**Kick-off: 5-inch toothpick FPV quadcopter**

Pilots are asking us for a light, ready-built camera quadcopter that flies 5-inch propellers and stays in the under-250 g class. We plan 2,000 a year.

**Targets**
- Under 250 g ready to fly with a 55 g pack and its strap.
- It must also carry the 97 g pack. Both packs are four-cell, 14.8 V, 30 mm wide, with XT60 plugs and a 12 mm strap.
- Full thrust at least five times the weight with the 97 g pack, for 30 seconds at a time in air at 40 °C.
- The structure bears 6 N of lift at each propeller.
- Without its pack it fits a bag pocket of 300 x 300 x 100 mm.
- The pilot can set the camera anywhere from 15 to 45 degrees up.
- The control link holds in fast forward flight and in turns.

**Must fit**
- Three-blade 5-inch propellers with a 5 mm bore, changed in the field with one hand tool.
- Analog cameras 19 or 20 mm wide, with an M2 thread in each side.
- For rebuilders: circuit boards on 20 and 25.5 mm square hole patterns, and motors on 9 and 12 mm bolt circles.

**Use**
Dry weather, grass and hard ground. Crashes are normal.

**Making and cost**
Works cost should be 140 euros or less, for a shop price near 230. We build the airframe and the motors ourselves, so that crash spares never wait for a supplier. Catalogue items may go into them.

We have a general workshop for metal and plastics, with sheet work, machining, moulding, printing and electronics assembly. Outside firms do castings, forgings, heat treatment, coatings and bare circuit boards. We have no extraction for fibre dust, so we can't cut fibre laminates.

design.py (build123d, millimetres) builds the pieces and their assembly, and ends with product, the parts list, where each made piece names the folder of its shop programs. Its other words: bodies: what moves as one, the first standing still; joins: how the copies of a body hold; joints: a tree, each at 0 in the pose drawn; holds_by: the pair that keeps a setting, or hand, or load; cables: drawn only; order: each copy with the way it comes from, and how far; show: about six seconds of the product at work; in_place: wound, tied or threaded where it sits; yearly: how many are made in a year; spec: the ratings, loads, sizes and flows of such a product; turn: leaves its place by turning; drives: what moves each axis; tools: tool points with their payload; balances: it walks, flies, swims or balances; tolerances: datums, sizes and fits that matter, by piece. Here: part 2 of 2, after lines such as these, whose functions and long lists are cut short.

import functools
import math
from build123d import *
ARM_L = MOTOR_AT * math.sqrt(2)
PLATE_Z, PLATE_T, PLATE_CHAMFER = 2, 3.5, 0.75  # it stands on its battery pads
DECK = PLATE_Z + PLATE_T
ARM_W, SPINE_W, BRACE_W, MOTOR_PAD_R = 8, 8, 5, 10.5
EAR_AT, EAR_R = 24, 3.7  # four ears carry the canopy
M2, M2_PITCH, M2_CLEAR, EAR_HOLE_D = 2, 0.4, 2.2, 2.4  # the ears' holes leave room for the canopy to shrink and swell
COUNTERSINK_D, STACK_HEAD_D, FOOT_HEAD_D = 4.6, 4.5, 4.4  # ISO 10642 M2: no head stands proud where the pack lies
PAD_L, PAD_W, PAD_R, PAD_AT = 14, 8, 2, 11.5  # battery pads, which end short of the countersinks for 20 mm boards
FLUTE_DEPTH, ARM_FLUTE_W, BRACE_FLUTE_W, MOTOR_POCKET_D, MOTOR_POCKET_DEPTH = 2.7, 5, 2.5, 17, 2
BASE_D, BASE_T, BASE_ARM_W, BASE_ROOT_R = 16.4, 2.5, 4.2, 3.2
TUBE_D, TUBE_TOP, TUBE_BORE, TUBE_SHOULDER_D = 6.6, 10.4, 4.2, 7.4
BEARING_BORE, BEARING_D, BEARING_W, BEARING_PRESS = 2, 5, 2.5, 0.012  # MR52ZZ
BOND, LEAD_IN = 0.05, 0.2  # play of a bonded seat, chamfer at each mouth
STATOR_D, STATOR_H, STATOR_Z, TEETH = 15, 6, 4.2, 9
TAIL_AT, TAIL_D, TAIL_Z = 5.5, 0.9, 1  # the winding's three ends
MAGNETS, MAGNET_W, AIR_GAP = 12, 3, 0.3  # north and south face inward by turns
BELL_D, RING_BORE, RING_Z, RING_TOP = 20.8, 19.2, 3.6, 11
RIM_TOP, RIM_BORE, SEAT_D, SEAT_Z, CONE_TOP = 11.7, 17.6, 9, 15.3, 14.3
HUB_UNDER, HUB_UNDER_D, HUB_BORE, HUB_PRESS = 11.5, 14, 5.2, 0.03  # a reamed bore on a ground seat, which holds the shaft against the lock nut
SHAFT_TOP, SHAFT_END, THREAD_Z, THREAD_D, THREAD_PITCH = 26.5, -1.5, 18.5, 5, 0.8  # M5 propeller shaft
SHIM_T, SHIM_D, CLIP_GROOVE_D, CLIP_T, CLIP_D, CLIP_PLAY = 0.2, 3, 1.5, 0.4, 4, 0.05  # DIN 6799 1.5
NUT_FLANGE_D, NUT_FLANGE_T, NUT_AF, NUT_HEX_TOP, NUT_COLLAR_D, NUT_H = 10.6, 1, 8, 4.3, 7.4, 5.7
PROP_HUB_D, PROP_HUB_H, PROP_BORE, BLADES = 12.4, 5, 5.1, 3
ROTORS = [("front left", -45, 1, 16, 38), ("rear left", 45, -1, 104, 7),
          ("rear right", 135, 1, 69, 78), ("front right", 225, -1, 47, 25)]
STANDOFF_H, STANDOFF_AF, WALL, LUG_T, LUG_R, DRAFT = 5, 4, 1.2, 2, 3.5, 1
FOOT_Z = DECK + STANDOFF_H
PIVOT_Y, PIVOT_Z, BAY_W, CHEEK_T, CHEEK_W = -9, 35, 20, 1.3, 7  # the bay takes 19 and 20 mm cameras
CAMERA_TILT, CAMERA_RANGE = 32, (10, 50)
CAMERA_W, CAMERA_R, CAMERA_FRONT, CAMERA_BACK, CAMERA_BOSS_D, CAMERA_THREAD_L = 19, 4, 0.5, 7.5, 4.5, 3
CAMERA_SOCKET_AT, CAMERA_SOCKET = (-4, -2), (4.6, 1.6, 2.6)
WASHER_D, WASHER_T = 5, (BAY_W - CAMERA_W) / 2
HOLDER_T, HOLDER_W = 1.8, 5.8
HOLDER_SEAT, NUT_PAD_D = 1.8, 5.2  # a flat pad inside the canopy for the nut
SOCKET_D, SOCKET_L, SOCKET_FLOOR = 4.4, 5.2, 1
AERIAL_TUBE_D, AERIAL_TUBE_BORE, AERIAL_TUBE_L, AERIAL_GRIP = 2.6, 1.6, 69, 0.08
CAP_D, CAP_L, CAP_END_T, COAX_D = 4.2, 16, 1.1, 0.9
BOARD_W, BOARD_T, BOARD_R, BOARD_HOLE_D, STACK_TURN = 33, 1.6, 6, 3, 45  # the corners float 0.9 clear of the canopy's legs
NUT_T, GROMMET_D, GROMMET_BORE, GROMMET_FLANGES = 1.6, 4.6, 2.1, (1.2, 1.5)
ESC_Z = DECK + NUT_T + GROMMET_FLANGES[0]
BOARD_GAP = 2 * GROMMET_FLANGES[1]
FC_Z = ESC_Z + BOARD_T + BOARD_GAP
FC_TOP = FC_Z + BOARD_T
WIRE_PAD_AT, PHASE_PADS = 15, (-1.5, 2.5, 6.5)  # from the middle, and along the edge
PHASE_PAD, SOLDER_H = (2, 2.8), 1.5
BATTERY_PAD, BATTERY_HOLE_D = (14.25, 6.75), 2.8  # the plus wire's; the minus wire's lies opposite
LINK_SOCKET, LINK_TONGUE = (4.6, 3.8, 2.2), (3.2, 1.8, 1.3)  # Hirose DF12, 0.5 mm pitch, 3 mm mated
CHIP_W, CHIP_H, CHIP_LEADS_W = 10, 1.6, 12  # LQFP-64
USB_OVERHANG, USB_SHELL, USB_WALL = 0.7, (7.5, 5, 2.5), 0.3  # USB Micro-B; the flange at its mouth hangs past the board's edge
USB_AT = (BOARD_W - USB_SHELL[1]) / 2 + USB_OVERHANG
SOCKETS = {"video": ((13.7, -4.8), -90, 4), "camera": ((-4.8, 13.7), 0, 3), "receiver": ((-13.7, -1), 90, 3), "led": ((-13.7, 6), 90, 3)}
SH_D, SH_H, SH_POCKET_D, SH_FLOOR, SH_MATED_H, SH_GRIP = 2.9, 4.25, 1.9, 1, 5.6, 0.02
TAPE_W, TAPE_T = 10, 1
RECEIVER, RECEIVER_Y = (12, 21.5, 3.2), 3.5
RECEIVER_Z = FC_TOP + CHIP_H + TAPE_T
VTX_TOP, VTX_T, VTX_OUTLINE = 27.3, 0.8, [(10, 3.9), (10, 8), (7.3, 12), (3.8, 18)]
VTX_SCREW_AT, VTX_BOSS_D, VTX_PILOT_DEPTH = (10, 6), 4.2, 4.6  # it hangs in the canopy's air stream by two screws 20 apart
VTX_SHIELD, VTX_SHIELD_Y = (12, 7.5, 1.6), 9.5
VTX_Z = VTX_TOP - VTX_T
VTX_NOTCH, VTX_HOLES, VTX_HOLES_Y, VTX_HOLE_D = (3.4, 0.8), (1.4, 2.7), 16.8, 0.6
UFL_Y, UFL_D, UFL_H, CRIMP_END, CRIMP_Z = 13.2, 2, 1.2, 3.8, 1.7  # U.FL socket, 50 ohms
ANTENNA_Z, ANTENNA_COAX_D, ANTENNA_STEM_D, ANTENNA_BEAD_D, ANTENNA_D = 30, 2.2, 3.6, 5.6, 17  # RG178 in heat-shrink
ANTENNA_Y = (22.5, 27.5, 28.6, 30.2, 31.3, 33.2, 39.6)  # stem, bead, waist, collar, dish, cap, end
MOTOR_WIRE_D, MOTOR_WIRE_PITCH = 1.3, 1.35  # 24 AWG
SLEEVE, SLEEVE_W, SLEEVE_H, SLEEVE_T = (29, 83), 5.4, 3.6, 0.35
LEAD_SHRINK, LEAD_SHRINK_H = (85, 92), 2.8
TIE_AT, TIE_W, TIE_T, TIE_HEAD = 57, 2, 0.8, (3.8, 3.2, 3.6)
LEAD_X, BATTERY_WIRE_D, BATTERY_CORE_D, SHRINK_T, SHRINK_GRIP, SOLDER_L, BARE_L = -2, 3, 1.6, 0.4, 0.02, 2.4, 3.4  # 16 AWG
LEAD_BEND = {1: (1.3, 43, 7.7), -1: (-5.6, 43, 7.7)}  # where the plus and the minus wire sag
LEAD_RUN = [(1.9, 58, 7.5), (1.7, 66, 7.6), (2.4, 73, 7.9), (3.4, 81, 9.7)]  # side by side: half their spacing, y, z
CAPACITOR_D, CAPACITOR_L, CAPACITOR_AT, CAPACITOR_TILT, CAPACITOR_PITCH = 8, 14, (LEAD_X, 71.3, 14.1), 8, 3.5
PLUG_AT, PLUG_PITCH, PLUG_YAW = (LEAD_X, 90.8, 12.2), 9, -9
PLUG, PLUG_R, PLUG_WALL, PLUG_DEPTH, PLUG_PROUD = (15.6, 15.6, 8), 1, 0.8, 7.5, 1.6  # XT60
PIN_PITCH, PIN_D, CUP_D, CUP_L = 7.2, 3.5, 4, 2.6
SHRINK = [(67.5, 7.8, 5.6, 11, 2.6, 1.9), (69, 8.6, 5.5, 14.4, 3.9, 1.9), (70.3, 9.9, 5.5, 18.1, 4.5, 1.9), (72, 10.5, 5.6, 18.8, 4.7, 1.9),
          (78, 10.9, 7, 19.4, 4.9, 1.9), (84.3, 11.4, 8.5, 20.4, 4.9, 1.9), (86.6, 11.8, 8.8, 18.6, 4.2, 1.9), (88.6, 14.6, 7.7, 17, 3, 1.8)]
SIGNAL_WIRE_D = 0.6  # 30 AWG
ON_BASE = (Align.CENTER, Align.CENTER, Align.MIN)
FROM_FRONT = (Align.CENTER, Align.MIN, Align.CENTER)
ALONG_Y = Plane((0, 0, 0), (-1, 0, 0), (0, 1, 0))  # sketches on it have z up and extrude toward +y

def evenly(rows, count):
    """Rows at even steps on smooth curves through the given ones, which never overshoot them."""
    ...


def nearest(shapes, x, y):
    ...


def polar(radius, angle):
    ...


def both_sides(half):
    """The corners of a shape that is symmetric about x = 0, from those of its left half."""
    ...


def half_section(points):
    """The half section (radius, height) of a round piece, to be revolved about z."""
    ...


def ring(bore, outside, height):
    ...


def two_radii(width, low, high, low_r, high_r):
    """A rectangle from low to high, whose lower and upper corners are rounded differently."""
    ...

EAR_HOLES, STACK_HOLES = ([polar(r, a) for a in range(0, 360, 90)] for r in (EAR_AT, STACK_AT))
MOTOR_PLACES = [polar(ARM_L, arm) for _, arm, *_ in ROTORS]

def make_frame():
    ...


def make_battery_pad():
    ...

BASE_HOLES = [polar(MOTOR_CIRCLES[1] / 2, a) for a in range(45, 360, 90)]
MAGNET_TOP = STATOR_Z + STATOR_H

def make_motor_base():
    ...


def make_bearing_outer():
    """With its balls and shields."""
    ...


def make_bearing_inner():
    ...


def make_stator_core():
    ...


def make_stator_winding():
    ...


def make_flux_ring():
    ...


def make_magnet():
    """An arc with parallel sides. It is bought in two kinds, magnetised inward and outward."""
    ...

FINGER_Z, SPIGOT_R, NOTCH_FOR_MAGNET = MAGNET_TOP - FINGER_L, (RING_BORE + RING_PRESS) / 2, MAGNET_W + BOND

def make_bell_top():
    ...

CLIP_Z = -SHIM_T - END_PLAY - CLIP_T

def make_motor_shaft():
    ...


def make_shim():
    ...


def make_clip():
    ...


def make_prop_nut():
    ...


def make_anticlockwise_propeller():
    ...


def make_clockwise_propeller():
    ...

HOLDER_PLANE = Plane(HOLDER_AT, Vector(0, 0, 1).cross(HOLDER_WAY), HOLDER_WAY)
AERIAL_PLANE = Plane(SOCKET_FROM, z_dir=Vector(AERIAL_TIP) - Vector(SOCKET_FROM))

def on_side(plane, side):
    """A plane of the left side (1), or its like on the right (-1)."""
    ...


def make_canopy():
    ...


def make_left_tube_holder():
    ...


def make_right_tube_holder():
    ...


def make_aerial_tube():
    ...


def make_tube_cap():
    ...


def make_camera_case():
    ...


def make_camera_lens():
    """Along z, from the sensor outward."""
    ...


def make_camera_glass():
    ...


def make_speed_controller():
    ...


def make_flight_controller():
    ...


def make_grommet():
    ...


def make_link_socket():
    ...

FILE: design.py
def make_link_header():
    with BuildPart() as header:
        Box(*LINK_SOCKET[:2], BOARD_GAP - LINK_SOCKET[2], align=ON_BASE)
        with Locations((0, 0, BOARD_GAP - LINK_SOCKET[2])):
            Box(*LINK_TONGUE, align=ON_BASE)
    return header.part


def make_processor():
    with BuildPart() as chip:
        Box(CHIP_W, CHIP_W, CHIP_H, align=ON_BASE)
        chamfer(chip.edges().group_by(Axis.Z)[-1], 0.2)
        for angle in (0, 90):  # four rows of leads
            Box(CHIP_LEADS_W, 0.78 * CHIP_W, 0.2, rotation=(0, 0, angle), align=ON_BASE)
    return chip.part


def make_usb_socket():
    width, depth, height = USB_SHELL
    with BuildPart() as usb:
        with BuildSketch(Plane.XZ.offset(-depth / 2)):
            Polygon(*both_sides([(width / 2 - 0.9, 0), (width / 2, 1), (width / 2, height)]), align=None)
        extrude(amount=depth)
        offset(amount=-USB_WALL, openings=usb.faces().sort_by(Axis.Y)[0], kind=Kind.INTERSECTION)
        with Locations((0, depth / 2, 0.6 * height)):  # the tongue with the contacts
            Box(5, 0.8 * depth, 0.6, align=(Align.CENTER, Align.MAX, Align.CENTER))
    return usb.part


def sh_key(ways, grip=0):
    """The plug's section: a rib on one side lets it in one way round only."""
    with BuildSketch() as section:
        Rectangle(ways + 1, SH_POCKET_D + grip)
        with Locations((ways / 2 + 0.5, SH_POCKET_D / 4)):
            Rectangle(0.5, 0.5)
    return section.sketch


def sh_socket(ways):
    with BuildPart() as socket:
        Box(ways + 2, SH_D, SH_H, align=ON_BASE)
        extrude(Plane.XY.offset(SH_FLOOR) * sh_key(ways), SH_H, mode=Mode.SUBTRACT)
    return socket.part


def sh_plug(ways):
    with BuildPart() as plug:
        extrude(Plane.XY.offset(SH_FLOOR) * sh_key(ways, SH_GRIP), SH_H - SH_FLOOR)
        with Locations((0, 0, SH_H)):
            Box(ways + 2, SH_POCKET_D, SH_MATED_H - SH_H, align=ON_BASE)
    return plug.part


def make_three_way_socket():
    return sh_socket(3)


def make_four_way_socket():
    return sh_socket(4)


def make_three_way_plug():
    return sh_plug(3)


def make_four_way_plug():
    return sh_plug(4)


def make_foam_tape():
    with BuildPart() as tape:
        Box(TAPE_W, TAPE_W, TAPE_T, align=ON_BASE)
    return tape.part


def make_receiver():
    with BuildPart() as receiver:
        Box(*RECEIVER, align=ON_BASE)
        fillet(receiver.edges().filter_by(Axis.Y), 0.8)
    return receiver.part


def make_transmitter_board():
    screws = both_sides([VTX_SCREW_AT])
    with BuildPart() as board:
        with BuildSketch():
            Polygon(*both_sides(VTX_OUTLINE), align=None)
            with Locations(*screws):
                Circle(VTX_BOSS_D / 2)
                Circle(EAR_HOLE_D / 2, mode=Mode.SUBTRACT)
            with Locations((0, VTX_OUTLINE[-1][1])):
                SlotOverall(*VTX_NOTCH, mode=Mode.SUBTRACT)
            with Locations(*both_sides([(x, VTX_HOLES_Y) for x in VTX_HOLES])):
                Circle(VTX_HOLE_D / 2, mode=Mode.SUBTRACT)
        extrude(amount=VTX_T)
    return board.part


def make_transmitter_shield():
    with BuildPart() as shield:
        with Locations((0, VTX_SHIELD_Y, -VTX_SHIELD[2])):
            Box(*VTX_SHIELD, align=ON_BASE)
        fillet(shield.edges().filter_by(Axis.Z), 0.6)
    return shield.part


def make_transmitter_socket():
    with BuildPart() as socket:
        Box(3, 3, 0.35, align=ON_BASE)
        Cylinder(UFL_D / 2, UFL_H, align=ON_BASE)
    return socket.part


def make_antenna_plug():
    with BuildPart() as plug:
        with Locations((0, 0, 0.35)):
            Cylinder(1.6, 2.2, align=ON_BASE)
            Cylinder(UFL_D / 2, UFL_H - 0.35, align=ON_BASE, mode=Mode.SUBTRACT)
        with Locations((0, 1, CRIMP_Z)):  # the crimp on the cable
            Box(1.9, CRIMP_END - 1, 1.7, align=FROM_FRONT)
    return plug.part


def make_antenna_stem():
    """Along y, with the cable that dips to the plug in two arcs of 3.5 diameters' radius."""
    stem, bead, waist, collar, dish, cap, _ = ANTENNA_Y
    thin, thick, rim = ANTENNA_STEM_D / 2, ANTENNA_BEAD_D / 2, ANTENNA_D / 2 - 0.2
    start, end = Vector(0, UFL_Y + CRIMP_END, VTX_TOP + CRIMP_Z - ANTENNA_Z), Vector(0, stem, 0)
    with BuildPart() as antenna:
        with BuildSketch():
            Polygon((0, stem), (thin, stem), (thin, bead), (thick, bead), (thick, waist), (thin, waist), (thin, collar), (thick, collar),
                    (thick + 0.4, dish - 0.4), (thick + 1.7, dish), (rim, dish + 0.3), (rim, cap), (0, cap), align=None)
            fillet(nearest(vertices(), rim, dish), 1.3)
            fillet([nearest(vertices(), thick, y) for y in (bead, waist, collar)], 0.3)
        revolve(axis=Axis.Y)
        with BuildLine():
            dip = TangentArc(start, (start + end) / 2, tangent=(0, 1, 0))
            TangentArc(dip @ 1, end, tangent=dip % 1)
        with BuildSketch(Plane(start, z_dir=(0, 1, 0))):
            Circle(ANTENNA_COAX_D / 2)
        sweep()
    return antenna.part


def make_antenna_cap():
    with BuildPart() as cap:
        with BuildSketch(ALONG_Y.offset(ANTENNA_Y[-2])):
            Circle(ANTENNA_D / 2)
        extrude(amount=ANTENNA_Y[-1] - ANTENNA_Y[-2])
        fillet(cap.edges().group_by(Axis.Y)[-1], 1.2)
    return cap.part


# ---------------------------------------------------------------- leads
def flat_tube(height, length):
    """A flattened sleeve along x, lying on z = 0."""
    with BuildPart() as tube:
        with BuildSketch(Plane.YZ):
            with Locations((0, height / 2)):
                SlotOverall(SLEEVE_W, height)
                SlotOverall(SLEEVE_W - 2 * SLEEVE_T, height - 2 * SLEEVE_T, mode=Mode.SUBTRACT)
        extrude(amount=length)
    return tube.part


def make_solder_joint():
    """The bead in which a motor wire ends on its pad."""
    with BuildPart() as bead:
        with BuildSketch():
            RectangleRounded(*PHASE_PAD, PHASE_PAD[0] / 2 - 0.05)
        extrude(amount=SOLDER_H)
        fillet(bead.edges().group_by(Axis.Z)[-1], PHASE_PAD[0] / 2 - 0.1)
    return bead.part


def make_braided_sleeve():
    return flat_tube(SLEEVE_H, SLEEVE[1] - SLEEVE[0])


def make_lead_shrink():
    return flat_tube(LEAD_SHRINK_H, LEAD_SHRINK[1] - LEAD_SHRINK[0])


def make_cable_tie():
    """Drawn closed round arm and sleeve, its tail cut off; z = 0 is the top of the plate."""
    arm, cut = ARM_W / 2, PLATE_CHAMFER
    with BuildSketch(Plane.YZ) as bundle:
        with BuildLine():
            corners = [(arm - cut, -PLATE_T), (arm, cut - PLATE_T), (arm, -cut)]
            centre = Vector((SLEEVE_W - SLEEVE_H) / 2, SLEEVE_H / 2)
            way = centre - Vector(corners[-1])
            lean = math.degrees(math.asin(SLEEVE_H / 2 / way.length))
            touch = Vector(corners[-1]) + way.rotate(Axis.Z, -lean) * math.cos(math.radians(lean))
            Polyline((0, -PLATE_T), *corners, touch)
            RadiusArc(touch, (centre.X, SLEEVE_H), -SLEEVE_H / 2)
            Line((centre.X, SLEEVE_H), (0, SLEEVE_H))
            mirror(about=Plane.YZ)
        make_face()
    with BuildPart() as tie:
        extrude(offset(bundle.sketch, TIE_T, mode=Mode.PRIVATE), TIE_W / 2, both=True)
        with Locations((0, arm + TIE_T / 2, -1)):
            head = Box(*TIE_HEAD, align=FROM_FRONT, mode=Mode.PRIVATE)
            Box(TIE_W, TIE_HEAD[1] + 1, TIE_T, align=FROM_FRONT)
        add(head.solid().fillet(0.6, head.edges()))
        extrude(bundle.sketch, TIE_W, both=True, mode=Mode.SUBTRACT)
    return tie.part


PLUG_PLACE = Pos(PLUG_AT) * Rot(0, 0, PLUG_YAW) * Rot(PLUG_PITCH, 0, 0)
CAPACITOR_PLACE = Pos(CAPACITOR_AT) * Rot(CAPACITOR_TILT, 0, 0)


def make_plug_housing():
    """Along y, with the mouth at the far end."""
    width, length, height = PLUG
    with BuildPart() as housing:
        with BuildSketch(ALONG_Y):
            RectangleRounded(width, height, PLUG_R)
        extrude(amount=length)
        with BuildSketch(ALONG_Y.offset(length - PLUG_DEPTH)):
            Rectangle(width - 2 * PLUG_WALL, height - 2 * PLUG_WALL)
            chamfer(vertices().group_by(Axis.X)[-1], 2)  # the key, at the minus pole
        extrude(amount=PLUG_DEPTH, mode=Mode.SUBTRACT)
        with BuildSketch(ALONG_Y):
            with GridLocations(PIN_PITCH, 0, 2, 1):
                Circle(PIN_D / 2)
        extrude(amount=length, mode=Mode.SUBTRACT)
    return housing.part


def make_plug_pin():
    with BuildPart() as pin:
        Cylinder(PIN_D / 2, PLUG[1] - 1, align=ON_BASE)
        fillet(pin.edges().group_by(Axis.Z)[-1], 0.8)
        Cylinder(CUP_D / 2, CUP_L, align=(Align.CENTER, Align.CENTER, Align.MAX))
    return pin.part


def battery_wire(side):
    """From its soldered end in the speed controller's hole to the plug's cup; the insulation begins beyond the board's edge."""
    x, y, z = (Rot(0, 0, STACK_TURN) * Pos(*BATTERY_PAD, ESC_Z + BOARD_T + BATTERY_CORE_D / 2 + 0.2)).position
    start, cup = Plane((side * x, y, z), z_dir=(side * 0.4, 1, 0)), Plane(PLUG_PLACE * Pos(side * PIN_PITCH / 2, -CUP_L, 0))
    with BuildPart() as wire:
        with Locations((side * x, y, ESC_Z)):
            Cylinder((BATTERY_HOLE_D - BOND) / 2, BOARD_T, align=ON_BASE)
            Cylinder(SOLDER_L / 2, z - ESC_Z + BATTERY_CORE_D / 2 + 0.2, align=ON_BASE)
        with Locations(start):
            Cylinder(BATTERY_CORE_D / 2, BARE_L + 0.3, align=ON_BASE)
        with BuildLine():
            run = Spline(start.offset(BARE_L).origin, (side * 7.7, 26, 10.1), LEAD_BEND[side],
                         *((LEAD_X + side * half, *at) for half, *at in LEAD_RUN), cup.origin, tangents=[start.z_dir, cup.y_dir])
        with BuildSketch(*(Plane(run @ t, Vector(0, 0, 1).cross(run % t), run % t) for t in (k / 24 for k in range(25)))):
            Circle(BATTERY_WIRE_D / 2)
        loft()
    return wire.part


def make_plus_wire():
    return battery_wire(1)


def make_minus_wire():
    return battery_wire(-1)


def make_capacitor():
    """Along y, its two leads bent to the plug's cups and soldered there."""
    with BuildPart() as capacitor:
        with BuildSketch(ALONG_Y):
            Circle(CAPACITOR_D / 2)
        extrude(amount=CAPACITOR_L)
        fillet(capacitor.edges().filter_by(GeomType.CIRCLE), 0.8)
        for side in (1, -1):
            cup = CAPACITOR_PLACE.inverse() * PLUG_PLACE * Pos(side * PIN_PITCH / 2, -CUP_L / 2, 0)
            root, tip = Vector(side * CAPACITOR_PITCH / 2, CAPACITOR_L - 0.5, 0), (cup * Pos(0, 0, CUP_D / 2 + 0.4)).position
            with Locations(Plane(root, z_dir=tip - root)):
                Cylinder(0.3, (tip - root).length, align=ON_BASE)
            with Locations(cup):
                with Locations((0, 0, CUP_D / 2 - 0.3)):
                    Sphere(SOLDER_L / 2)
                Cylinder(CUP_D / 2, CUP_L, rotation=(90, 0, 0), mode=Mode.SUBTRACT)
    return capacitor.part


def shrink_body(wall):
    """The heat-shrink's outside, or its inside; the last sections turn with the plug."""
    width, length, height = PLUG
    rows = [(y, w, (low + high) / 2, high - low, upper, lower, 0) for y, w, low, high, upper, lower in SHRINK]
    rows[-1] = (*rows[-1][:-1], 0.6)
    rows.append((PLUG_AT[1], width + 2 * SHRINK_T, PLUG_AT[2], height + 2 * SHRINK_T, PLUG_R + SHRINK_T, PLUG_R + SHRINK_T, 1))
    sections = []
    for y, w, z, h, upper, lower, turn in evenly(rows, 26):
        place = Pos(0, y - SHRINK[0][0], z) * Rot(0, 0, turn * PLUG_YAW) * Rot(turn * PLUG_PITCH, 0, 0) * ALONG_Y.location
        upper = min(upper, w / 2 - 0.1)
        sections.append(place * two_radii(w - 2 * wall, wall - h / 2, h / 2 - wall, lower - wall, upper - wall).face())
    with BuildPart() as body:
        loft(sections)
        extrude(sections[-1], length - PLUG_PROUD, dir=Plane(PLUG_PLACE).y_dir)
    return body.part


def make_plug_shrink():
    with BuildPart() as shrink:
        add(shrink_body(0))
        add(shrink_body(SHRINK_T + SHRINK_GRIP), mode=Mode.SUBTRACT)
    return shrink.part


# ---------------------------------------------------------------- fasteners
def cap_screw(length):
    """ISO 4762, M2."""
    with BuildPart() as screw:
        Cylinder(1.9, M2, align=ON_BASE)
        chamfer(screw.edges().group_by(Axis.Z)[-1], 0.15)
        Cylinder(M2 / 2, length, align=(Align.CENTER, Align.CENTER, Align.MAX))
        with BuildSketch(Plane.XY.offset(M2)):
            RegularPolygon(0.75, 6, major_radius=False)
        extrude(amount=-1.1, mode=Mode.SUBTRACT)
    return screw.part


def make_short_screw():
    return cap_screw(4)


def make_screw():
    return cap_screw(6)


def make_stack_screw():
    """ISO 10642, M2 x 16."""
    with BuildPart() as screw:
        revolve(half_section([(0, -16), (M2 / 2, -16), (M2 / 2, (M2 - STACK_HEAD_D) / 2), (STACK_HEAD_D / 2, 0), (0, 0)]), Axis.Z)
        with BuildSketch():
            RegularPolygon(0.65, 6, major_radius=False)
        extrude(amount=-0.9, mode=Mode.SUBTRACT)
    return screw.part


def make_foot_screw():
    """Countersunk, 2.2 x 16; it forms its own thread."""
    with BuildPart() as screw:
        revolve(half_section([(0, -16), (0.1, -16), (1.1, -13.4), (1.1, 1.1 - FOOT_HEAD_D / 2), (FOOT_HEAD_D / 2, 0), (0, 0)]), Axis.Z)
        for angle in (0, 90):
            Box(2, 0.5, 1.8, rotation=(0, 0, angle), mode=Mode.SUBTRACT)
    return screw.part


def make_transmitter_screw():
    """Pan head, 2.2 x 4.5; it forms its own thread."""
    with BuildPart() as screw:
        revolve(half_section([(0, -4.5), (0.2, -4.5), (1.1, -2.75), (1.1, 0), (2.1, 0), (2.1, 1.05), (1.4, 1.8), (0, 1.8)]), Axis.Z)
        with PolarLocations(0, 2, angular_range=180):
            with Locations((0, 0, 0.85)):
                Box(2, 0.5, 1, align=ON_BASE, mode=Mode.SUBTRACT)
    return screw.part


def hexagon(height):
    with BuildPart() as part:
        with BuildSketch():
            RegularPolygon(STANDOFF_AF / 2, 6, major_radius=False, rotation=30)
            Circle(M2 / 2, mode=Mode.SUBTRACT)
        extrude(amount=height)
    return part.part


def make_nut():
    return hexagon(NUT_T)


def make_lock_nut():
    """ISO 10511, M2."""
    with BuildPart() as nut:
        add(hexagon(NUT_T))
        Cylinder(1.9, 2.2, align=ON_BASE)
        chamfer(nut.edges().group_by(Axis.Z)[-1], 0.3)
        Hole(M2 / 2)
    return nut.part


def make_standoff():
    return hexagon(STANDOFF_H)


def make_camera_washer():
    return ring(M2_CLEAR, WASHER_D, WASHER_T)


# ---------------------------------------------------------------- places
FLIP = Rot(180, 0, 0)
SIDES = (1, -1)
ARMS = [Pos(0, 0, DECK) * Rot(0, 0, arm) for _, arm, *_ in ROTORS]
MOTORS = [arm * Pos(ARM_L, 0, 0) for arm in ARMS]
BELLS = [Pos(*at, DECK) * Rot(0, 0, spoke) for at, (*_, spoke) in zip(MOTOR_PLACES, ROTORS)]
POLES = [Rot(0, 0, k * 360 / MAGNETS) * Pos(0, 0, STATOR_Z) for k in range(MAGNETS)]
PROPS = [Pos(*at, DECK + SEAT_Z) * Rot(0, 0, angle) for at, (*_, angle, _) in zip(MOTOR_PLACES, ROTORS)]
TOWARD_EAR = [1 if arm % 180 == 135 else -1 for _, arm, *_ in ROTORS]  # along each arm's own y
BEARING_Z = (0, TUBE_TOP - BEARING_W)
STACK = Rot(0, 0, STACK_TURN)
STACK_POSTS = [Pos(*at) * Rot(0, 0, 90 * k) for k, at in enumerate(STACK_HOLES)]
SOCKET_PLACES = {name: STACK * Pos(*at, FC_TOP) * Rot(0, 0, turn) for name, (at, turn, _) in SOCKETS.items()}
CAMERA_PLACE = Pos(0, PIVOT_Y, PIVOT_Z) * Rot(-CAMERA_TILT, 0, 0)
HOLDERS = [on_side(HOLDER_PLANE, side).location for side in SIDES]
AERIALS = [on_side(AERIAL_PLANE, side).location for side in SIDES]

if __name__ == "__main__":
    screw, short_screw, stack_screw, nut, grommet = make_screw(), make_short_screw(), make_stack_screw(), make_nut(), make_grommet()
    base, core, winding, outer, inner = make_motor_base(), make_stator_core(), make_stator_winding(), make_bearing_outer(), make_bearing_inner()
    shaft, bell, flux, magnet, shim, clip = make_motor_shaft(), make_bell_top(), make_flux_ring(), make_magnet(), make_shim(), make_clip()
    left_hand, right_hand, prop_nut = make_anticlockwise_propeller(), make_clockwise_propeller(), make_prop_nut()
    sleeve, lead_shrink, tie, pad = make_braided_sleeve(), make_lead_shrink(), make_cable_tie(), make_battery_pad()
    socket, plug, pin, washer = make_three_way_socket(), make_three_way_plug(), make_plug_pin(), make_camera_washer()
    standoff, foot_screw, tube, cap = make_standoff(), make_foot_screw(), make_aerial_tube(), make_tube_cap()
    lock_nut, solder, transmitter_screw = make_lock_nut(), make_solder_joint(), make_transmitter_screw()
    assembly = Compound(children=[
        Pos(0, 0, PLATE_Z) * make_frame(),  # Frame-1
        *[Pos(0, side * PAD_AT, 0) * pad for side in SIDES],  # Battery pad
        *[m * base for m in MOTORS],  # Motor base
        *[m * Pos(*at, MOTOR_POCKET_DEPTH - PLATE_T) * FLIP * short_screw for m in MOTORS for at in BASE_HOLES],  # Motor screw
        *[m * Pos(0, 0, STATOR_Z) * core for m in MOTORS],  # Stator core
        *[m * winding for m in MOTORS],  # Stator winding
        *[m * Pos(0, 0, z) * outer for m in MOTORS for z in BEARING_Z],  # Bearing outer ring
        *[b * Pos(0, 0, z) * inner for b in BELLS for z in BEARING_Z],  # Bearing inner ring
        *[b * shaft for b in BELLS],  # Motor shaft
        *[b * bell for b in BELLS],  # Bell top
        *[b * Pos(0, 0, RING_Z) * flux for b in BELLS],  # Flux ring
        *[b * place * magnet for b in BELLS for place in POLES[0::2]],  # North magnet
        *[b * place * magnet for b in BELLS for place in POLES[1::2]],  # South magnet
        *[b * Pos(0, 0, -SHIM_T) * shim for b in BELLS],  # Shim
        *[b * Pos(0, 0, CLIP_Z) * clip for b in BELLS],  # E-clip
        *[p * left_hand for p in PROPS[0::2]],  # Anticlockwise propeller
        *[p * right_hand for p in PROPS[1::2]],  # Clockwise propeller
        *[p * Pos(0, 0, PROP_HUB_H) * prop_nut for p in PROPS],  # Propeller nut
        *[a * Pos(SLEEVE[0], 0, 0) * sleeve for a in ARMS],  # Braided sleeve
        *[a * Pos(LEAD_SHRINK[0], 0, 0) * lead_shrink for a in ARMS],  # Lead shrink
        *[a * Pos(TIE_AT, 0, 0) * Rot(0, 0, 90 - 90 * way) * tie for a, way in zip(ARMS, TOWARD_EAR)],  # Cable tie
        *[p * Pos(0, 0, PLATE_Z + (COUNTERSINK_D - STACK_HEAD_D) / 2) * FLIP * stack_screw for p in STACK_POSTS],  # Stack screw
        *[p * Pos(0, 0, z) * nut for z in (DECK, FC_TOP + GROMMET_FLANGES[0]) for p in STACK_POSTS],  # Stack nut
        *[p * g * grommet for g in (Pos(0, 0, DECK + NUT_T), Pos(0, 0, FC_TOP + GROMMET_FLANGES[0]) * FLIP) for p in STACK_POSTS],  # Grommet
        STACK * Pos(0, 0, ESC_Z) * make_speed_controller(),  # Speed controller-1
        *[a * Pos(WIRE_PAD_AT, way * t, ESC_Z + BOARD_T - DECK) * solder for a, way in zip(ARMS, TOWARD_EAR) for t in PHASE_PADS],  # Solder joint
        STACK * Pos(0, 0, ESC_Z + BOARD_T) * make_link_socket(),  # Link socket-1
        STACK * Pos(0, 0, FC_Z) * make_flight_controller(),  # Flight controller-1
        STACK * Pos(0, 0, FC_Z) * FLIP * make_link_header(),  # Link header-1
        STACK * Pos(0, 0, FC_TOP) * make_processor(),  # Processor-1
        STACK * Pos(0, -USB_AT, FC_TOP) * make_usb_socket(),  # USB socket-1

        *[SOCKET_PLACES[name] * socket for name in ("camera", "receiver", "led")],  # Three-way socket
        *[SOCKET_PLACES[name] * plug for name in ("camera", "receiver")],  # Three-way plug
        SOCKET_PLACES["video"] * make_four_way_socket(),  # Four-way socket-1
        SOCKET_PLACES["video"] * make_four_way_plug(),  # Four-way plug-1
        STACK * Pos(0, 0, RECEIVER_Z - TAPE_T) * make_foam_tape(),  # Foam tape-1
        Pos(0, RECEIVER_Y, RECEIVER_Z) * make_receiver(),  # Receiver-1
        Pos(0, 0, VTX_Z) * make_transmitter_board(),  # Video transmitter board-1
        Pos(0, 0, VTX_Z) * make_transmitter_shield(),  # Video transmitter shield-1
        Pos(0, UFL_Y, VTX_TOP) * make_transmitter_socket(),  # Video transmitter socket-1
        *[Pos(*at, VTX_Z) * FLIP * transmitter_screw for at in both_sides([VTX_SCREW_AT])],  # Transmitter screw
        Pos(0, UFL_Y, VTX_TOP) * make_antenna_plug(),  # Video antenna plug-1
        Pos(0, 0, ANTENNA_Z) * make_antenna_stem(),  # Video antenna stem-1
        Pos(0, 0, ANTENNA_Z) * make_antenna_cap(),  # Video antenna cap-1
        Pos(0, 0, 0) * make_canopy(),  # Canopy-1
        *[Pos(side * EAR_AT, 0, DECK) * standoff for side in SIDES],  # Standoff
        *[Pos(side * EAR_AT, 0, PLATE_Z) * FLIP * screw for side in SIDES],  # Standoff screw
        *[Pos(side * EAR_AT, 0, FOOT_Z + LUG_T) * short_screw for side in SIDES],  # Canopy screw
        *[Pos(0, side * EAR_AT, PLATE_Z + (COUNTERSINK_D - FOOT_HEAD_D) / 2) * FLIP * foot_screw for side in SIDES],  # Foot screw
        CAMERA_PLACE * make_camera_case(),  # Camera case-1
        CAMERA_PLACE * Rot(90, 0, 0) * make_camera_lens(),  # Camera lens-1
        CAMERA_PLACE * Rot(90, 0, 0) * make_camera_glass(),  # Camera glass-1
        *[CAMERA_PLACE * Rot(0, 90 * side, 0) * Pos(0, 0, CAMERA_W / 2) * washer for side in SIDES],  # Camera washer
        *[CAMERA_PLACE * Rot(0, 90 * side, 0) * Pos(0, 0, BAY_W / 2 + CHEEK_T) * short_screw for side in SIDES],  # Camera screw
        HOLDERS[0] * make_left_tube_holder(),  # Left tube holder-1
        HOLDERS[1] * make_right_tube_holder(),  # Right tube holder-1
        *[h * Pos(0, 0, HOLDER_T) * screw for h in HOLDERS],  # Holder screw
        *[h * Pos(0, 0, -HOLDER_SEAT) * FLIP * lock_nut for h in HOLDERS],  # Holder nut
        *[a * Pos(0, 0, SOCKET_FLOOR) * tube for a in AERIALS],  # Aerial tube
        *[a * Pos(0, 0, SOCKET_FLOOR + AERIAL_TUBE_L + CAP_END_T - CAP_L) * cap for a in AERIALS],  # Tube cap
        PLUG_PLACE * make_plug_housing(),  # Battery plug housing-1
        *[PLUG_PLACE * Pos(side * PIN_PITCH / 2, 0, 0) * Rot(-90, 0, 0) * pin for side in SIDES],  # Battery plug pin
        Pos(0, 0, 0) * make_plus_wire(),  # Battery plus wire-1
        Pos(0, 0, 0) * make_minus_wire(),  # Battery minus wire-1
        CAPACITOR_PLACE * make_capacitor(),  # Capacitor-1
        Pos(LEAD_X, SHRINK[0][0], 0) * make_plug_shrink(),  # Plug shrink-1
    ])

# ---------------------------------------------------------------- wiring
UP, DOWN = [0, 0, 1], [0, 0, -1]
EACH = range(1, len(ROTORS) + 1)


def numbers(vector):
    return [round(v, 3) for v in vector]


def through(place, point, way, body="frame"):
    """A cable's point and direction, given in the axes of that place."""
    at = (place * Pos(point)).position
    return [body, numbers(at), numbers(((place * Pos(Vector(point) + Vector(way))).position - at).normalized())]


def motor_wire(arm, way, k):
    lane, out = way * (k - 1) * MOTOR_WIRE_PITCH, (1, 0, 0)
    pad_z = ESC_Z + BOARD_T + MOTOR_WIRE_D / 2 - DECK
    points = [(WIRE_PAD_AT, way * PHASE_PADS[k], pad_z), (BOARD_W / 2, way * PHASE_PADS[k], pad_z), (SLEEVE[0], lane, SLEEVE_H / 2),
              (SLEEVE[1] - 2, lane, SLEEVE_H / 2), (LEAD_SHRINK[0], lane, LEAD_SHRINK_H / 2), (ARM_L - TAIL_AT - TAIL_D / 2, lane, LEAD_SHRINK_H / 2)]
    return {"d": MOTOR_WIRE_D, "finish": "black rubber", "through": [through(arm, p, out) for p in points]}


def harness(name, colours, *rest):
    """Wires side by side, from a plug on the flight controller; each further point is (place, point, direction, step to the next wire, body)."""
    wires = []
    for k, colour in enumerate(colours):
        lane = k - (len(colours) - 1) / 2
        points = [through(SOCKET_PLACES[name], (lane, 0, SH_MATED_H), UP)]
        points += [through(place, Vector(at) + Vector(step) * lane, way, body) for place, at, way, step, body in rest]
        wires.append({"d": SIGNAL_WIRE_D, "finish": f"{colour} plastic", "through": points})
    return wires


def aerial(side, tube):
    here, front = Location(), RECEIVER_Y - RECEIVER[1] / 2
    loop = [((3, front, RECEIVER_Z + RECEIVER[2] / 2), (0, -1, 0)), ((7.2, -16, 16.5), (0.6, -0.7, -0.35)),
            ((11.1, -21.2, 13.5), (0.65, -0.75, 0)), ((12.8, -22.2, 19), (-0.1, 0.35, 0.93))]
    points = [through(here, (side * x, y, z), (side * u, v, w)) for (x, y, z), (u, v, w) in loop]
    return {"d": COAX_D, "finish": "black rubber", "through": [*points, through(tube, (0, 0, 0), UP), through(tube, (0, 0, SOCKET_FLOOR + AERIAL_TUBE_L), UP)]}


CAMERA_OUTLET = (CAMERA_SOCKET_AT[0], CAMERA_BACK + CAMERA_SOCKET[1], CAMERA_SOCKET_AT[1])
# Loops let the camera tilt, and let the canopy lift far enough to reach both plugs
CAMERA_LOOP = [((-10.8, 4, 22.6), (0.7, -0.7, 0)), ((-5.5, -0.2, 22.4), (0.95, -0.3, 0)), ((0.5, -0.8, 22.4), (1, 0, 0)), ((4.5, 0.9, 24.2), (0.4, 0.5, 0.75)),
               ((4.9, 2.4, 28), (0, 0.35, 0.95)), ((3.8, 5.6, 31), (-0.5, 0.85, 0.1)), ((-0.5, 7.4, 31), (-1, 0, -0.1)), ((-4, 3.6, 29.4), (0, -1, -0.3))]
VIDEO_LOOP = [((10.8, 4, 22.6), (-0.7, -0.7, 0)), ((6.4, 4.2, 22.6), (-0.7, 0.7, 0)), ((5.6, 9, 22.6), (0, 1, 0)), ((1.8, 12.6, 22.6), (-1, 0, 0)),
              ((-2, 8.4, 22.6), (0, -1, 0))]
VTX_INLET = (-2, VTX_OUTLINE[0][1] + 0.9, VTX_Z)


def flat_run(loop):
    """A harness's points, with its wires side by side across the way that it runs."""
    return [(Location(), at, way, Vector(-way[1], way[0]).normalized() * (SIGNAL_WIRE_D + 0.1), "frame") for at, way in loop]


CABLES = [
    *[motor_wire(arm, way, k) for arm, way in zip(ARMS, TOWARD_EAR) for k in range(3)],
    *harness("video", ("red", "black", "yellow", "green"), *flat_run(VIDEO_LOOP), (Location(), VTX_INLET, UP, (1.25, 0, 0), "frame")),
    *harness("camera", ("red", "black", "yellow"), *flat_run(CAMERA_LOOP), (CAMERA_PLACE, CAMERA_OUTLET, (0, -1, 0), (1.25, 0, 0), "camera")),
    *harness("receiver", ("red", "black", "white"), (Location(), (-7.5, -8.9, 22.1), (0.7, 0.7, 0), (-0.7, 0.7, 0), "frame"),
             (Location(), (-3.3, -4.7, RECEIVER_Z + RECEIVER[2] + SIGNAL_WIRE_D / 2), (0.7, 0.7, 0), (-0.9, 0.9, 0), "frame")),
    *[aerial(side, tube) for side, tube in zip(SIDES, AERIALS)],
]


# ---------------------------------------------------------------- pieces, joins and order
def copies(name, *which):
    return [f"{name}-{k}" for k in which]


def share(name, n, count):
    """The copies of a piece that belong to motor n."""
    return copies(name, *range(count * (n - 1) + 1, count * n + 1))


def magnets_of(n):
    return [*share("North magnet", n, MAGNETS // 2), *share("South magnet", n, MAGNETS // 2)]


def propeller_of(n):
    return f"{'Anticlockwise' if ROTORS[n - 1][2] > 0 else 'Clockwise'} propeller-{(n + 1) // 2}"


def unit(name, material, finish, grams, **more):
    return {"bought": name, "material": material, "finish": finish, "grams": grams, **more}


def tapped(start, end, d=M2, pitch=M2_PITCH, male=False):
    return {"male": male, "d": d, "pitch": pitch, "from": list(start), "to": list(end)}


def put(what, way, travel):
    return {"put": [what] if isinstance(what, str) else what, "from": numbers(way), "travel": travel}


def motor_steps(n):
    (low_outer, top_outer), (low_inner, top_inner) = share("Bearing outer ring", n, 2), share("Bearing inner ring", n, 2)
    return [
        # Once its magnets are bonded, each rotor is spun and trimmed to G6.3 with a dab of balancing putty
        {"group": f"rotor {n}", "steps": [{"put": [f"Bell top-{n}"]}, put(f"Motor shaft-{n}", DOWN, 20), put(f"Flux ring-{n}", DOWN, 20),
                                          *(put(magnet, DOWN, 15) for magnet in magnets_of(n))]},
        {"group": f"motor {n}", "steps": [{"put": [f"Motor base-{n}"]}, put([low_outer, low_inner], DOWN, 6), put([top_outer, top_inner], UP, 6),
                                          put([f"Stator core-{n}", f"Stator winding-{n}"], UP, 12), put(f"@rotor {n}", UP, 16),
                                          put(f"Shim-{n}", DOWN, 4), put(f"E-clip-{n}", (*polar(-1, ROTORS[n - 1][4]), 0), 12)]},
        put(f"@motor {n}", UP, 10), put(share("Motor screw", n, 4), DOWN, 10)]


def holder_steps(n, name):
    """The peg takes the aerial's torque, so the lock nut is only nipped up, to about 0.05 N m."""
    way = Plane(HOLDERS[n - 1]).z_dir
    return [put(f"{name} tube holder-1", way, 8), put(f"Holder screw-{n}", way, 10),
            {"put": [f"Holder nut-{n}"], "path": [numbers(way * -4), [0, 0, -20]]}]


STATOR, BEARING = "wound outrunner stator 1506, 9 slots, 3000 KV, 14.8 V 15 A", "ball bearing MR52ZZ 2 x 5 x 2.5"
MAGNET, PROPELLER = "arc magnet N52SH, 15.6 x 19.15 x 6, 3 wide", "three-blade propeller 5125, 5.1 x 2.5 inch, bore 5"
CAMERA, TRANSMITTER = "FPV camera 19 x 19 with brass M2 inserts, analog HDR, 5 V 0.6 W", "video transmitter 5.8 GHz, 25 to 200 mW, 5 V 1.7 W"
ANTENNA, BATTERY_PLUG = "5.8 GHz stub antenna with U.FL plug", "battery lead: XT60 plug, male, 60 A, on two 16 AWG silicone wires"
BOARD_LINK = "board-to-board connector Hirose DF12, 10 ways, 0.5 pitch, 3.0 high"
BATTERY_WIRES = ["Battery plus wire-1", "Battery minus wire-1"]
SOLDER_JOINTS = [joint for n in EACH for joint in share("Solder joint", n, len(PHASE_PADS))]
BLACK_SCREW = {"finish": "blackened steel"}

product = {
    "name": "5-inch toothpick FPV quadcopter",
    "yearly": 2000,
    "pieces": {
        "Frame": {"folder": "frame", "material": "aluminium 7075-T6", "finish": "black anodised"},
        "Battery pad": {"folder": "battery_pad", "material": "rubber EPDM", "finish": "black rubber"},
        "Motor base": {"folder": "motor_base", "material": "aluminium 7075-T6", "finish": "black anodised",
                       "threads": [tapped((*at, 0), (*at, BASE_T)) for at in BASE_HOLES]},
        "Motor shaft": {"folder": "motor_shaft", "material": "stainless steel 420", "finish": "stainless steel",
                        "threads": [tapped((0, 0, THREAD_Z), (0, 0, SHAFT_TOP), THREAD_D, THREAD_PITCH, True)]},
        "Bell top": {"folder": "bell_top", "material": "aluminium 7075-T6", "finish": "dark grey anodised"},
        "Flux ring": {"folder": "flux_ring", "material": "mild steel S235", "finish": "nickel"},
        "Canopy": {"folder": "canopy", "material": "PA6", "finish": "black plastic"},
        "Left tube holder": {"folder": "left_tube_holder", "material": "PA12", "finish": "black plastic"},
        "Right tube holder": {"folder": "right_tube_holder", "material": "PA12", "finish": "black plastic"},
        # The boards' black is their solder mask.
        "Speed controller": {"folder": "speed_controller", "material": "FR4", "finish": "black plastic"},
        "Flight controller": {"folder": "flight_controller", "material": "FR4", "finish": "black plastic"},
        "Anticlockwise propeller": unit(f"{PROPELLER}, anticlockwise", "PC", "clear grey", 2.7),
        "Clockwise propeller": unit(f"{PROPELLER}, clockwise", "PC", "clear grey", 2.7),
        "Stator core": unit(STATOR, "electrical steel, epoxy coated", "#4c6b35 paint", 3.4),
        "Stator winding": unit(STATOR, "copper", "copper", 2.2),
        "Bearing outer ring": unit(BEARING, "bearing steel", "steel", 0.13),
        "Bearing inner ring": unit(BEARING, "bearing steel", "steel", 0.07),
        "North magnet": unit(f"{MAGNET}, north pole inside", "neodymium", "nickel", 0.24),
        "South magnet": unit(f"{MAGNET}, south pole inside", "neodymium", "nickel", 0.24),
        "Shim": unit("shim ring 2 x 3 x 0.2", "brass", "brass", 0.006),
        "E-clip": {"bought": "DIN6799 1.5", "finish": "blackened steel"},
        "Propeller nut": unit("flanged nylon-insert lock nut M5, aluminium", "aluminium", "#77736e paint", 0.6,
                              threads=[tapped((0, 0, 0), (0, 0, NUT_H), THREAD_D, THREAD_PITCH)]),
        # Steel screws in metal threads are set in medium thread-locker; the nuts lock by their nylon.
        "Motor screw": {"bought": "ISO4762 M2x4", **BLACK_SCREW},
        "Standoff screw": {"bought": "ISO4762 M2x6", **BLACK_SCREW},
        "Holder screw": {"bought": "ISO4762 M2x6", **BLACK_SCREW},
        "Canopy screw": {"bought": "ISO4762 M2x4", **BLACK_SCREW},
        "Camera screw": {"bought": "ISO4762 M2x4", **BLACK_SCREW},
        "Stack screw": {"bought": "ISO10642 M2x16", **BLACK_SCREW},
        "Foot screw": {"bought": "WOOD 2.2x16", **BLACK_SCREW},  # a countersunk thread-forming screw for plastics
        "Transmitter screw": {"bought": "TAPPING 2.2x4.5", **BLACK_SCREW},
        "Holder nut": {"bought": "ISO10511 M2", **BLACK_SCREW},
        "Stack nut": unit("nylon hexagon nut M2", "PA6", "black plastic", 0.02, threads=[tapped((0, 0, 0), (0, 0, NUT_T))]),
        "Standoff": unit("hexagon standoff M2 x 5, female-female, aluminium", "aluminium", "black anodised", 0.15,
                         threads=[tapped((0, 0, 0), (0, 0, STANDOFF_H))]),
        "Camera washer": unit("self-adhesive nylon washer 2.2 x 5 x 0.5", "PA6", "black plastic", 0.01),
        "Grommet": unit("silicone damping grommet M2, for a 3 mm hole", "silicone", "black rubber", 0.05),
        "Solder joint": unit("lead-free solder SAC305", "tin", "chrome", 0.03),
        "Link socket": unit(BOARD_LINK, "PA6-GF30", "beige plastic", 0.06),
        "Link header": unit(BOARD_LINK, "PA6-GF30", "beige plastic", 0.06),
        "Processor": unit("microcontroller STM32F405RGT6, LQFP-64, 3.3 V 0.2 W", "epoxy", "black plastic", 0.35),
        "USB socket": unit("USB Micro-B socket, surface mount", "stainless steel", "nickel", 0.2),
        "Three-way socket": unit("JST SH socket BM03B-SRSS-TB", "PA6", "beige plastic", 0.07),
        "Four-way socket": unit("JST SH socket BM04B-SRSS-TB", "PA6", "beige plastic", 0.08),
        "Three-way plug": unit("JST SH plug SHR-03V-S", "PBT", "white plastic", 0.05),
        "Four-way plug": unit("JST SH plug SHR-04V-S", "PBT", "white plastic", 0.06),
        "Foam tape": unit("double-sided foam tape pad 10 x 10 x 1", "foam", "dark grey rubber", 0.05),
        "Receiver": unit("2.4 GHz two-aerial radio receiver module in heat-shrink, 5 V 0.15 W", "FR4", "#2b3a2e plastic", 1.8),
        "Video transmitter board": unit(TRANSMITTER, "FR4", "black paint", 1),
        "Video transmitter shield": unit(TRANSMITTER, "nickel silver", "nickel", 0.9),
        "Video transmitter socket": unit(TRANSMITTER, "brass", "gold", 0.05),
        "Video antenna plug": unit(ANTENNA, "brass", "gold", 0.1),
        "Video antenna stem": unit(ANTENNA, "PC", "black plastic", 1.2),
        "Video antenna cap": unit(ANTENNA, "PC", "#2b9fe8 plastic", 1.5),
        "Camera case": unit(CAMERA, "ABS", "#a81820 plastic", 3.8,
                            threads=[tapped((side * CAMERA_W / 2, 0, 0), (side * (CAMERA_W / 2 - CAMERA_THREAD_L), 0, 0)) for side in SIDES]),
        "Camera lens": unit(CAMERA, "aluminium", "black anodised", 3.9),
        "Camera glass": unit(CAMERA, "glass", "#10201a plastic", 0.3),
        "Aerial tube": unit("antenna tube 2.6 x 1.6 x 69", "PA6", "black plastic", 0.26),
        "Tube cap": unit("vinyl end cap 2.6 x 16", "PVC", "#1565d8 plastic", 0.17),
        "Braided sleeve": unit("braided cable sleeve 4 mm, 54 long", "PET fabric", "#1466d6 fabric", 0.25, flexible=True),
        "Lead shrink": unit("heat-shrink tube 4 mm, 7 long", "polyolefin", "black rubber", 0.04, flexible=True),
        "Cable tie": unit("cable tie 2 x 100, nylon", "PA66", "#3aa8f0 plastic", 0.1, flexible=True),
        "Battery plug housing": unit(BATTERY_PLUG, "PA6", "#f5c518 plastic", 1.5),
        "Battery plug pin": unit(BATTERY_PLUG, "brass", "gold", 1.1),
        "Battery plus wire": unit(BATTERY_PLUG, "copper", "#f03a2c plastic", 1.6),
        "Battery minus wire": unit(BATTERY_PLUG, "copper", "black rubber", 1.6),
        "Capacitor": unit("low-ESR electrolytic capacitor 330 uF 25 V, 8 x 14", "aluminium", "black plastic", 1.2),
        "Plug shrink": unit("heat-shrink tube 16 mm, 40 long", "polyolefin", "#3b3335 rubber", 0.8, flexible=True),
    },
    "bodies": {
        "frame": ["Frame-1"],
        **{f"{name} rotor": [*(f"{piece}-{n}" for piece in ("Motor shaft", "Bell top", "Flux ring", "Shim", "E-clip", "Propeller nut")),
                             propeller_of(n), *magnets_of(n), *share("Bearing inner ring", n, 2)] for n, (name, *_) in zip(EACH, ROTORS)},
        "camera": ["Camera case-1", "Camera lens-1", "Camera glass-1", *copies("Camera screw", 1, 2), *copies("Camera washer", 1, 2)],
    },
    "joins": [
        *[join for n in EACH for join in (
            # More interference would pinch the balls, so these seats also take retaining compound
            *([outer, f"Motor base-{n}", "press"] for outer in share("Bearing outer ring", n, 2)),
            [f"Stator core-{n}", f"Motor base-{n}", "glue"], [f"Motor shaft-{n}", f"Bell top-{n}", "press"],
            [f"Flux ring-{n}", f"Bell top-{n}", "press"], *([magnet, f"Flux ring-{n}", "glue"] for magnet in magnets_of(n)),
            [f"E-clip-{n}", f"Motor shaft-{n}", "snap"],
            [f"Cable tie-{n}", "Frame-1", "tie"], [f"Cable tie-{n}", f"Braided sleeve-{n}", "tie"])],
        *[[pad, "Frame-1", "glue"] for pad in copies("Battery pad", 1, 2)],
        *[[part, "Speed controller-1", "solder"] for part in ("Link socket-1", *SOLDER_JOINTS)],
        *[[part, "Flight controller-1", "solder"] for part in ("Link header-1", "Processor-1", "USB socket-1", "Four-way socket-1", *copies("Three-way socket", 1, 2, 3))],
        *[[f"Three-way plug-{k}", f"Three-way socket-{k}", "press"] for k in (1, 2)], ["Four-way plug-1", "Four-way socket-1", "press"],
        ["Foam tape-1", "Processor-1", "glue"], ["Foam tape-1", "Receiver-1", "glue"],
        ["Video antenna plug-1", "Video transmitter socket-1", "press"],  # a U.FL plug clicks on by a spring ring inside it
        ["Video antenna stem-1", "Canopy-1", "snap"],
        ["Aerial tube-1", "Left tube holder-1", "press"], ["Aerial tube-2", "Right tube holder-1", "press"],
        *[[f"Tube cap-{k}", f"Aerial tube-{k}", "press"] for k in (1, 2)],  # the caps are stretched on
        *[[washer, "Camera case-1", "glue"] for washer in copies("Camera washer", 1, 2)],
        *[["Capacitor-1", pin, "solder"] for pin in copies("Battery plug pin", 1, 2)],
        ["Plug shrink-1", "Battery plug housing-1", "press"],  # shrunk on with hot air
        *[[wire, "Speed controller-1", "solder"] for wire in BATTERY_WIRES],
    ],
    # The rotor's two press fits stay tight at both limits, warm and cold. The ring is gauged before it is plated.
    "tolerances": {
        "Motor shaft": {"features": [{"at": [0, 0, CONE_TOP], "d": HUB_BORE + HUB_PRESS, "size": "h5"}]},
        "Bell top": {"features": [{"at": [0, 0, (MAGNET_TOP + RING_TOP) / 2], "d": 2 * SPIGOT_R, "size": "h7"}]},
        "Flux ring": {"features": [{"at": [0, 0, (RING_TOP - RING_Z) / 2], "d": RING_BORE, "size": "H7"}]},
    },
    "joints": [
        *[{"name": name, "type": "hinge", "on": "frame", "moves": f"{name} rotor", "at": numbers((*at, DECK + STATOR_Z)), "axis": [0, 0, hand]}
          for at, (name, _, hand, *_) in zip(MOTOR_PLACES, ROTORS)],
        # A finger sets the tilt against the screws' friction, about 0.15 N m; a ball-end key reaches them past the aerial tubes.
        {"name": "camera tilt", "type": "hinge", "on": "frame", "moves": "camera", "at": [0, PIVOT_Y, PIVOT_Z], "axis": [-1, 0, 0],
         "range": [angle - CAMERA_TILT for angle in CAMERA_RANGE], "holds_by": ["Camera screw-1", "Canopy-1"]},
    ],
    # 3000 rpm a volt gives 3.2 mN m an ampere: 10 A rated, 15 A peak; 44,400 rpm unloaded at 14.8 V.
    # At the peak a propeller turns about 22,000 rpm and lifts 5 N. Full voltage would drive 26 A, so the controllers hold that peak (see below).
    "drives": [{"joint": name, "by": [f"Stator winding-{n}", magnets_of(n)[0]], "rated": 0.032, "peak": 0.048, "speed": 44400 * 6}
               for n, (name, *_) in zip(EACH, ROTORS)],
    "tools": [{"on": "Frame-1", "at": [0, 0, 0], "payload_kg": 0.097}],  # the 850 mAh pack; it and its strap are the pilot's
    "balances": True,
    # Rails. VBAT: 4S pack, 14.8 V (16.8 V full), 60 A, by the XT60 and two 16 AWG wires to the speed controller's rear holes, with a suppressor there.
    #   On the speed controller: 10 V, 25 mA, for the gates; 3.3 V, 0.1 A, for its four processors. VBAT, 0.3 A, by the board link to the flight controller.
    #   5 V, 0.7 A, from its converter, for camera, transmitter, receiver and LED socket; 3.3 V, 0.3 A, for processor, gyro and display chip.
    # Motors: one bridge each, three 24 AWG wires, 15 A peak; braking and position sensing go by the same wires.
    # Limits: each bridge keeps its duty under (back voltage + 3 V) / pack voltage, which is 15 A in 0.2 ohm, and stops when its rotor stalls.
    #   From 120 °C on the speed controller, all four throttle back.
    # Camera: 5 V, ground, video. Transmitter: 5 V, ground, video, and a setting line that keeps it at 25 mW until the craft is armed.
    # Receiver: 5 V, ground, SBUS through an inverter; two coaxial aerials.
    # Stop: the radio's disarm switch or a lost signal stops the throttle signals; pulling the XT60 isolates.
    "cables": CABLES,
    "order": [
        {"put": ["Frame-1"]}, put(copies("Stack screw", *EACH), DOWN, 20), put(copies("Stack nut", *EACH), UP, 15),
        put(copies("Standoff", 1, 2), UP, 8), put(copies("Standoff screw", 1, 2), DOWN, 10),
        *[step for n in EACH for step in motor_steps(n)],
        {"put": copies("Lead shrink", *EACH), "in_place": "threaded"},
        {"put": copies("Braided sleeve", *EACH), "in_place": "threaded"},
        {"put": copies("Cable tie", *EACH), "in_place": "tied"},
        {"group": "speed controller", "steps": [{"put": ["Speed controller-1"]}, put("Link socket-1", UP, 5), put(copies("Grommet", *EACH), DOWN, 6)]},
        put("@speed controller", UP, 15), put(SOLDER_JOINTS, UP, 5),
        {"group": "battery lead", "steps": [{"put": ["Battery plug housing-1", *copies("Battery plug pin", 1, 2), *BATTERY_WIRES]}, put("Capacitor-1", UP, 12),
                                            {"put": ["Plug shrink-1"], "in_place": "threaded"}]},
        put("@battery lead", UP, 20),
        {"group": "flight controller", "steps": [{"put": ["Flight controller-1"]}, put("Link header-1", DOWN, 5),
                                                 put(["Processor-1", "USB socket-1", "Four-way socket-1", *copies("Three-way socket", 1, 2, 3)], UP, 6),
                                                 put(copies("Grommet", 5, 6, 7, 8), UP, 6)]},
        put("@flight controller", UP, 12), put(copies("Stack nut", 5, 6, 7, 8), UP, 6),
        put("Foam tape-1", UP, 8), put("Receiver-1", UP, 8),
        put(["Four-way plug-1", *copies("Three-way plug", 1, 2)], UP, 10),
        {"group": "camera", "steps": [{"put": ["Camera case-1", "Camera lens-1", "Camera glass-1"]},
                                      put("Camera washer-1", (1, 0, 0), 4), put("Camera washer-2", (-1, 0, 0), 4)]},
        {"group": "canopy", "steps": [{"put": ["Canopy-1"]}, *holder_steps(1, "Left"), *holder_steps(2, "Right"),
                                      {"put": ["@camera"], "turn": {"at": [0, PIVOT_Y, PIVOT_Z], "axis": [-1, 0, 0], "angle": CAMERA_RANGE[1] - CAMERA_TILT},
                                       "path": [[0, 1.2, -6.5], [0, 2.2, -3], [0, 0, -30]]},
                                      put("Camera screw-1", (1, 0, 0), 8), put("Camera screw-2", (-1, 0, 0), 8),
                                      put(["Video transmitter board-1", "Video transmitter shield-1", "Video transmitter socket-1"], DOWN, 25),
                                      put(copies("Transmitter screw", 1, 2), DOWN, 25),
                                      put(["Video antenna plug-1", "Video antenna stem-1", "Video antenna cap-1"], UP, 25)]},
        put("@canopy", UP, 25), put(copies("Canopy screw", 1, 2), UP, 15), put(copies("Foot screw", 1, 2), DOWN, 16),
        *[put(f"{piece}-{k}", Plane(tube).z_dir, 20) for k, tube in enumerate(AERIALS, 1) for piece in ("Aerial tube", "Tube cap")],
        put(copies("Battery pad", 1, 2), DOWN, 6),
        put([propeller_of(n) for n in EACH], UP, 15), put(copies("Propeller nut", *EACH), UP, 10),
    ],
    "show": [{"move": {"camera tilt": CAMERA_RANGE[0] - CAMERA_TILT}, "seconds": 0.6}, {"move": {"camera tilt": CAMERA_RANGE[1] - CAMERA_TILT}, "seconds": 0.8},
             {"move": {"camera tilt": 0}, "seconds": 0.5}, {"move": {name: 360 for name, *_ in ROTORS}, "seconds": 1.2},
             {"move": {name: 2880 for name, *_ in ROTORS}, "seconds": 3, "steady": True}],
    "spec": {"grams": 168.8, "volts": 14.8, "loads": [{"on": propeller_of(n), "newtons": 6, "way": UP} for n in EACH]},
}
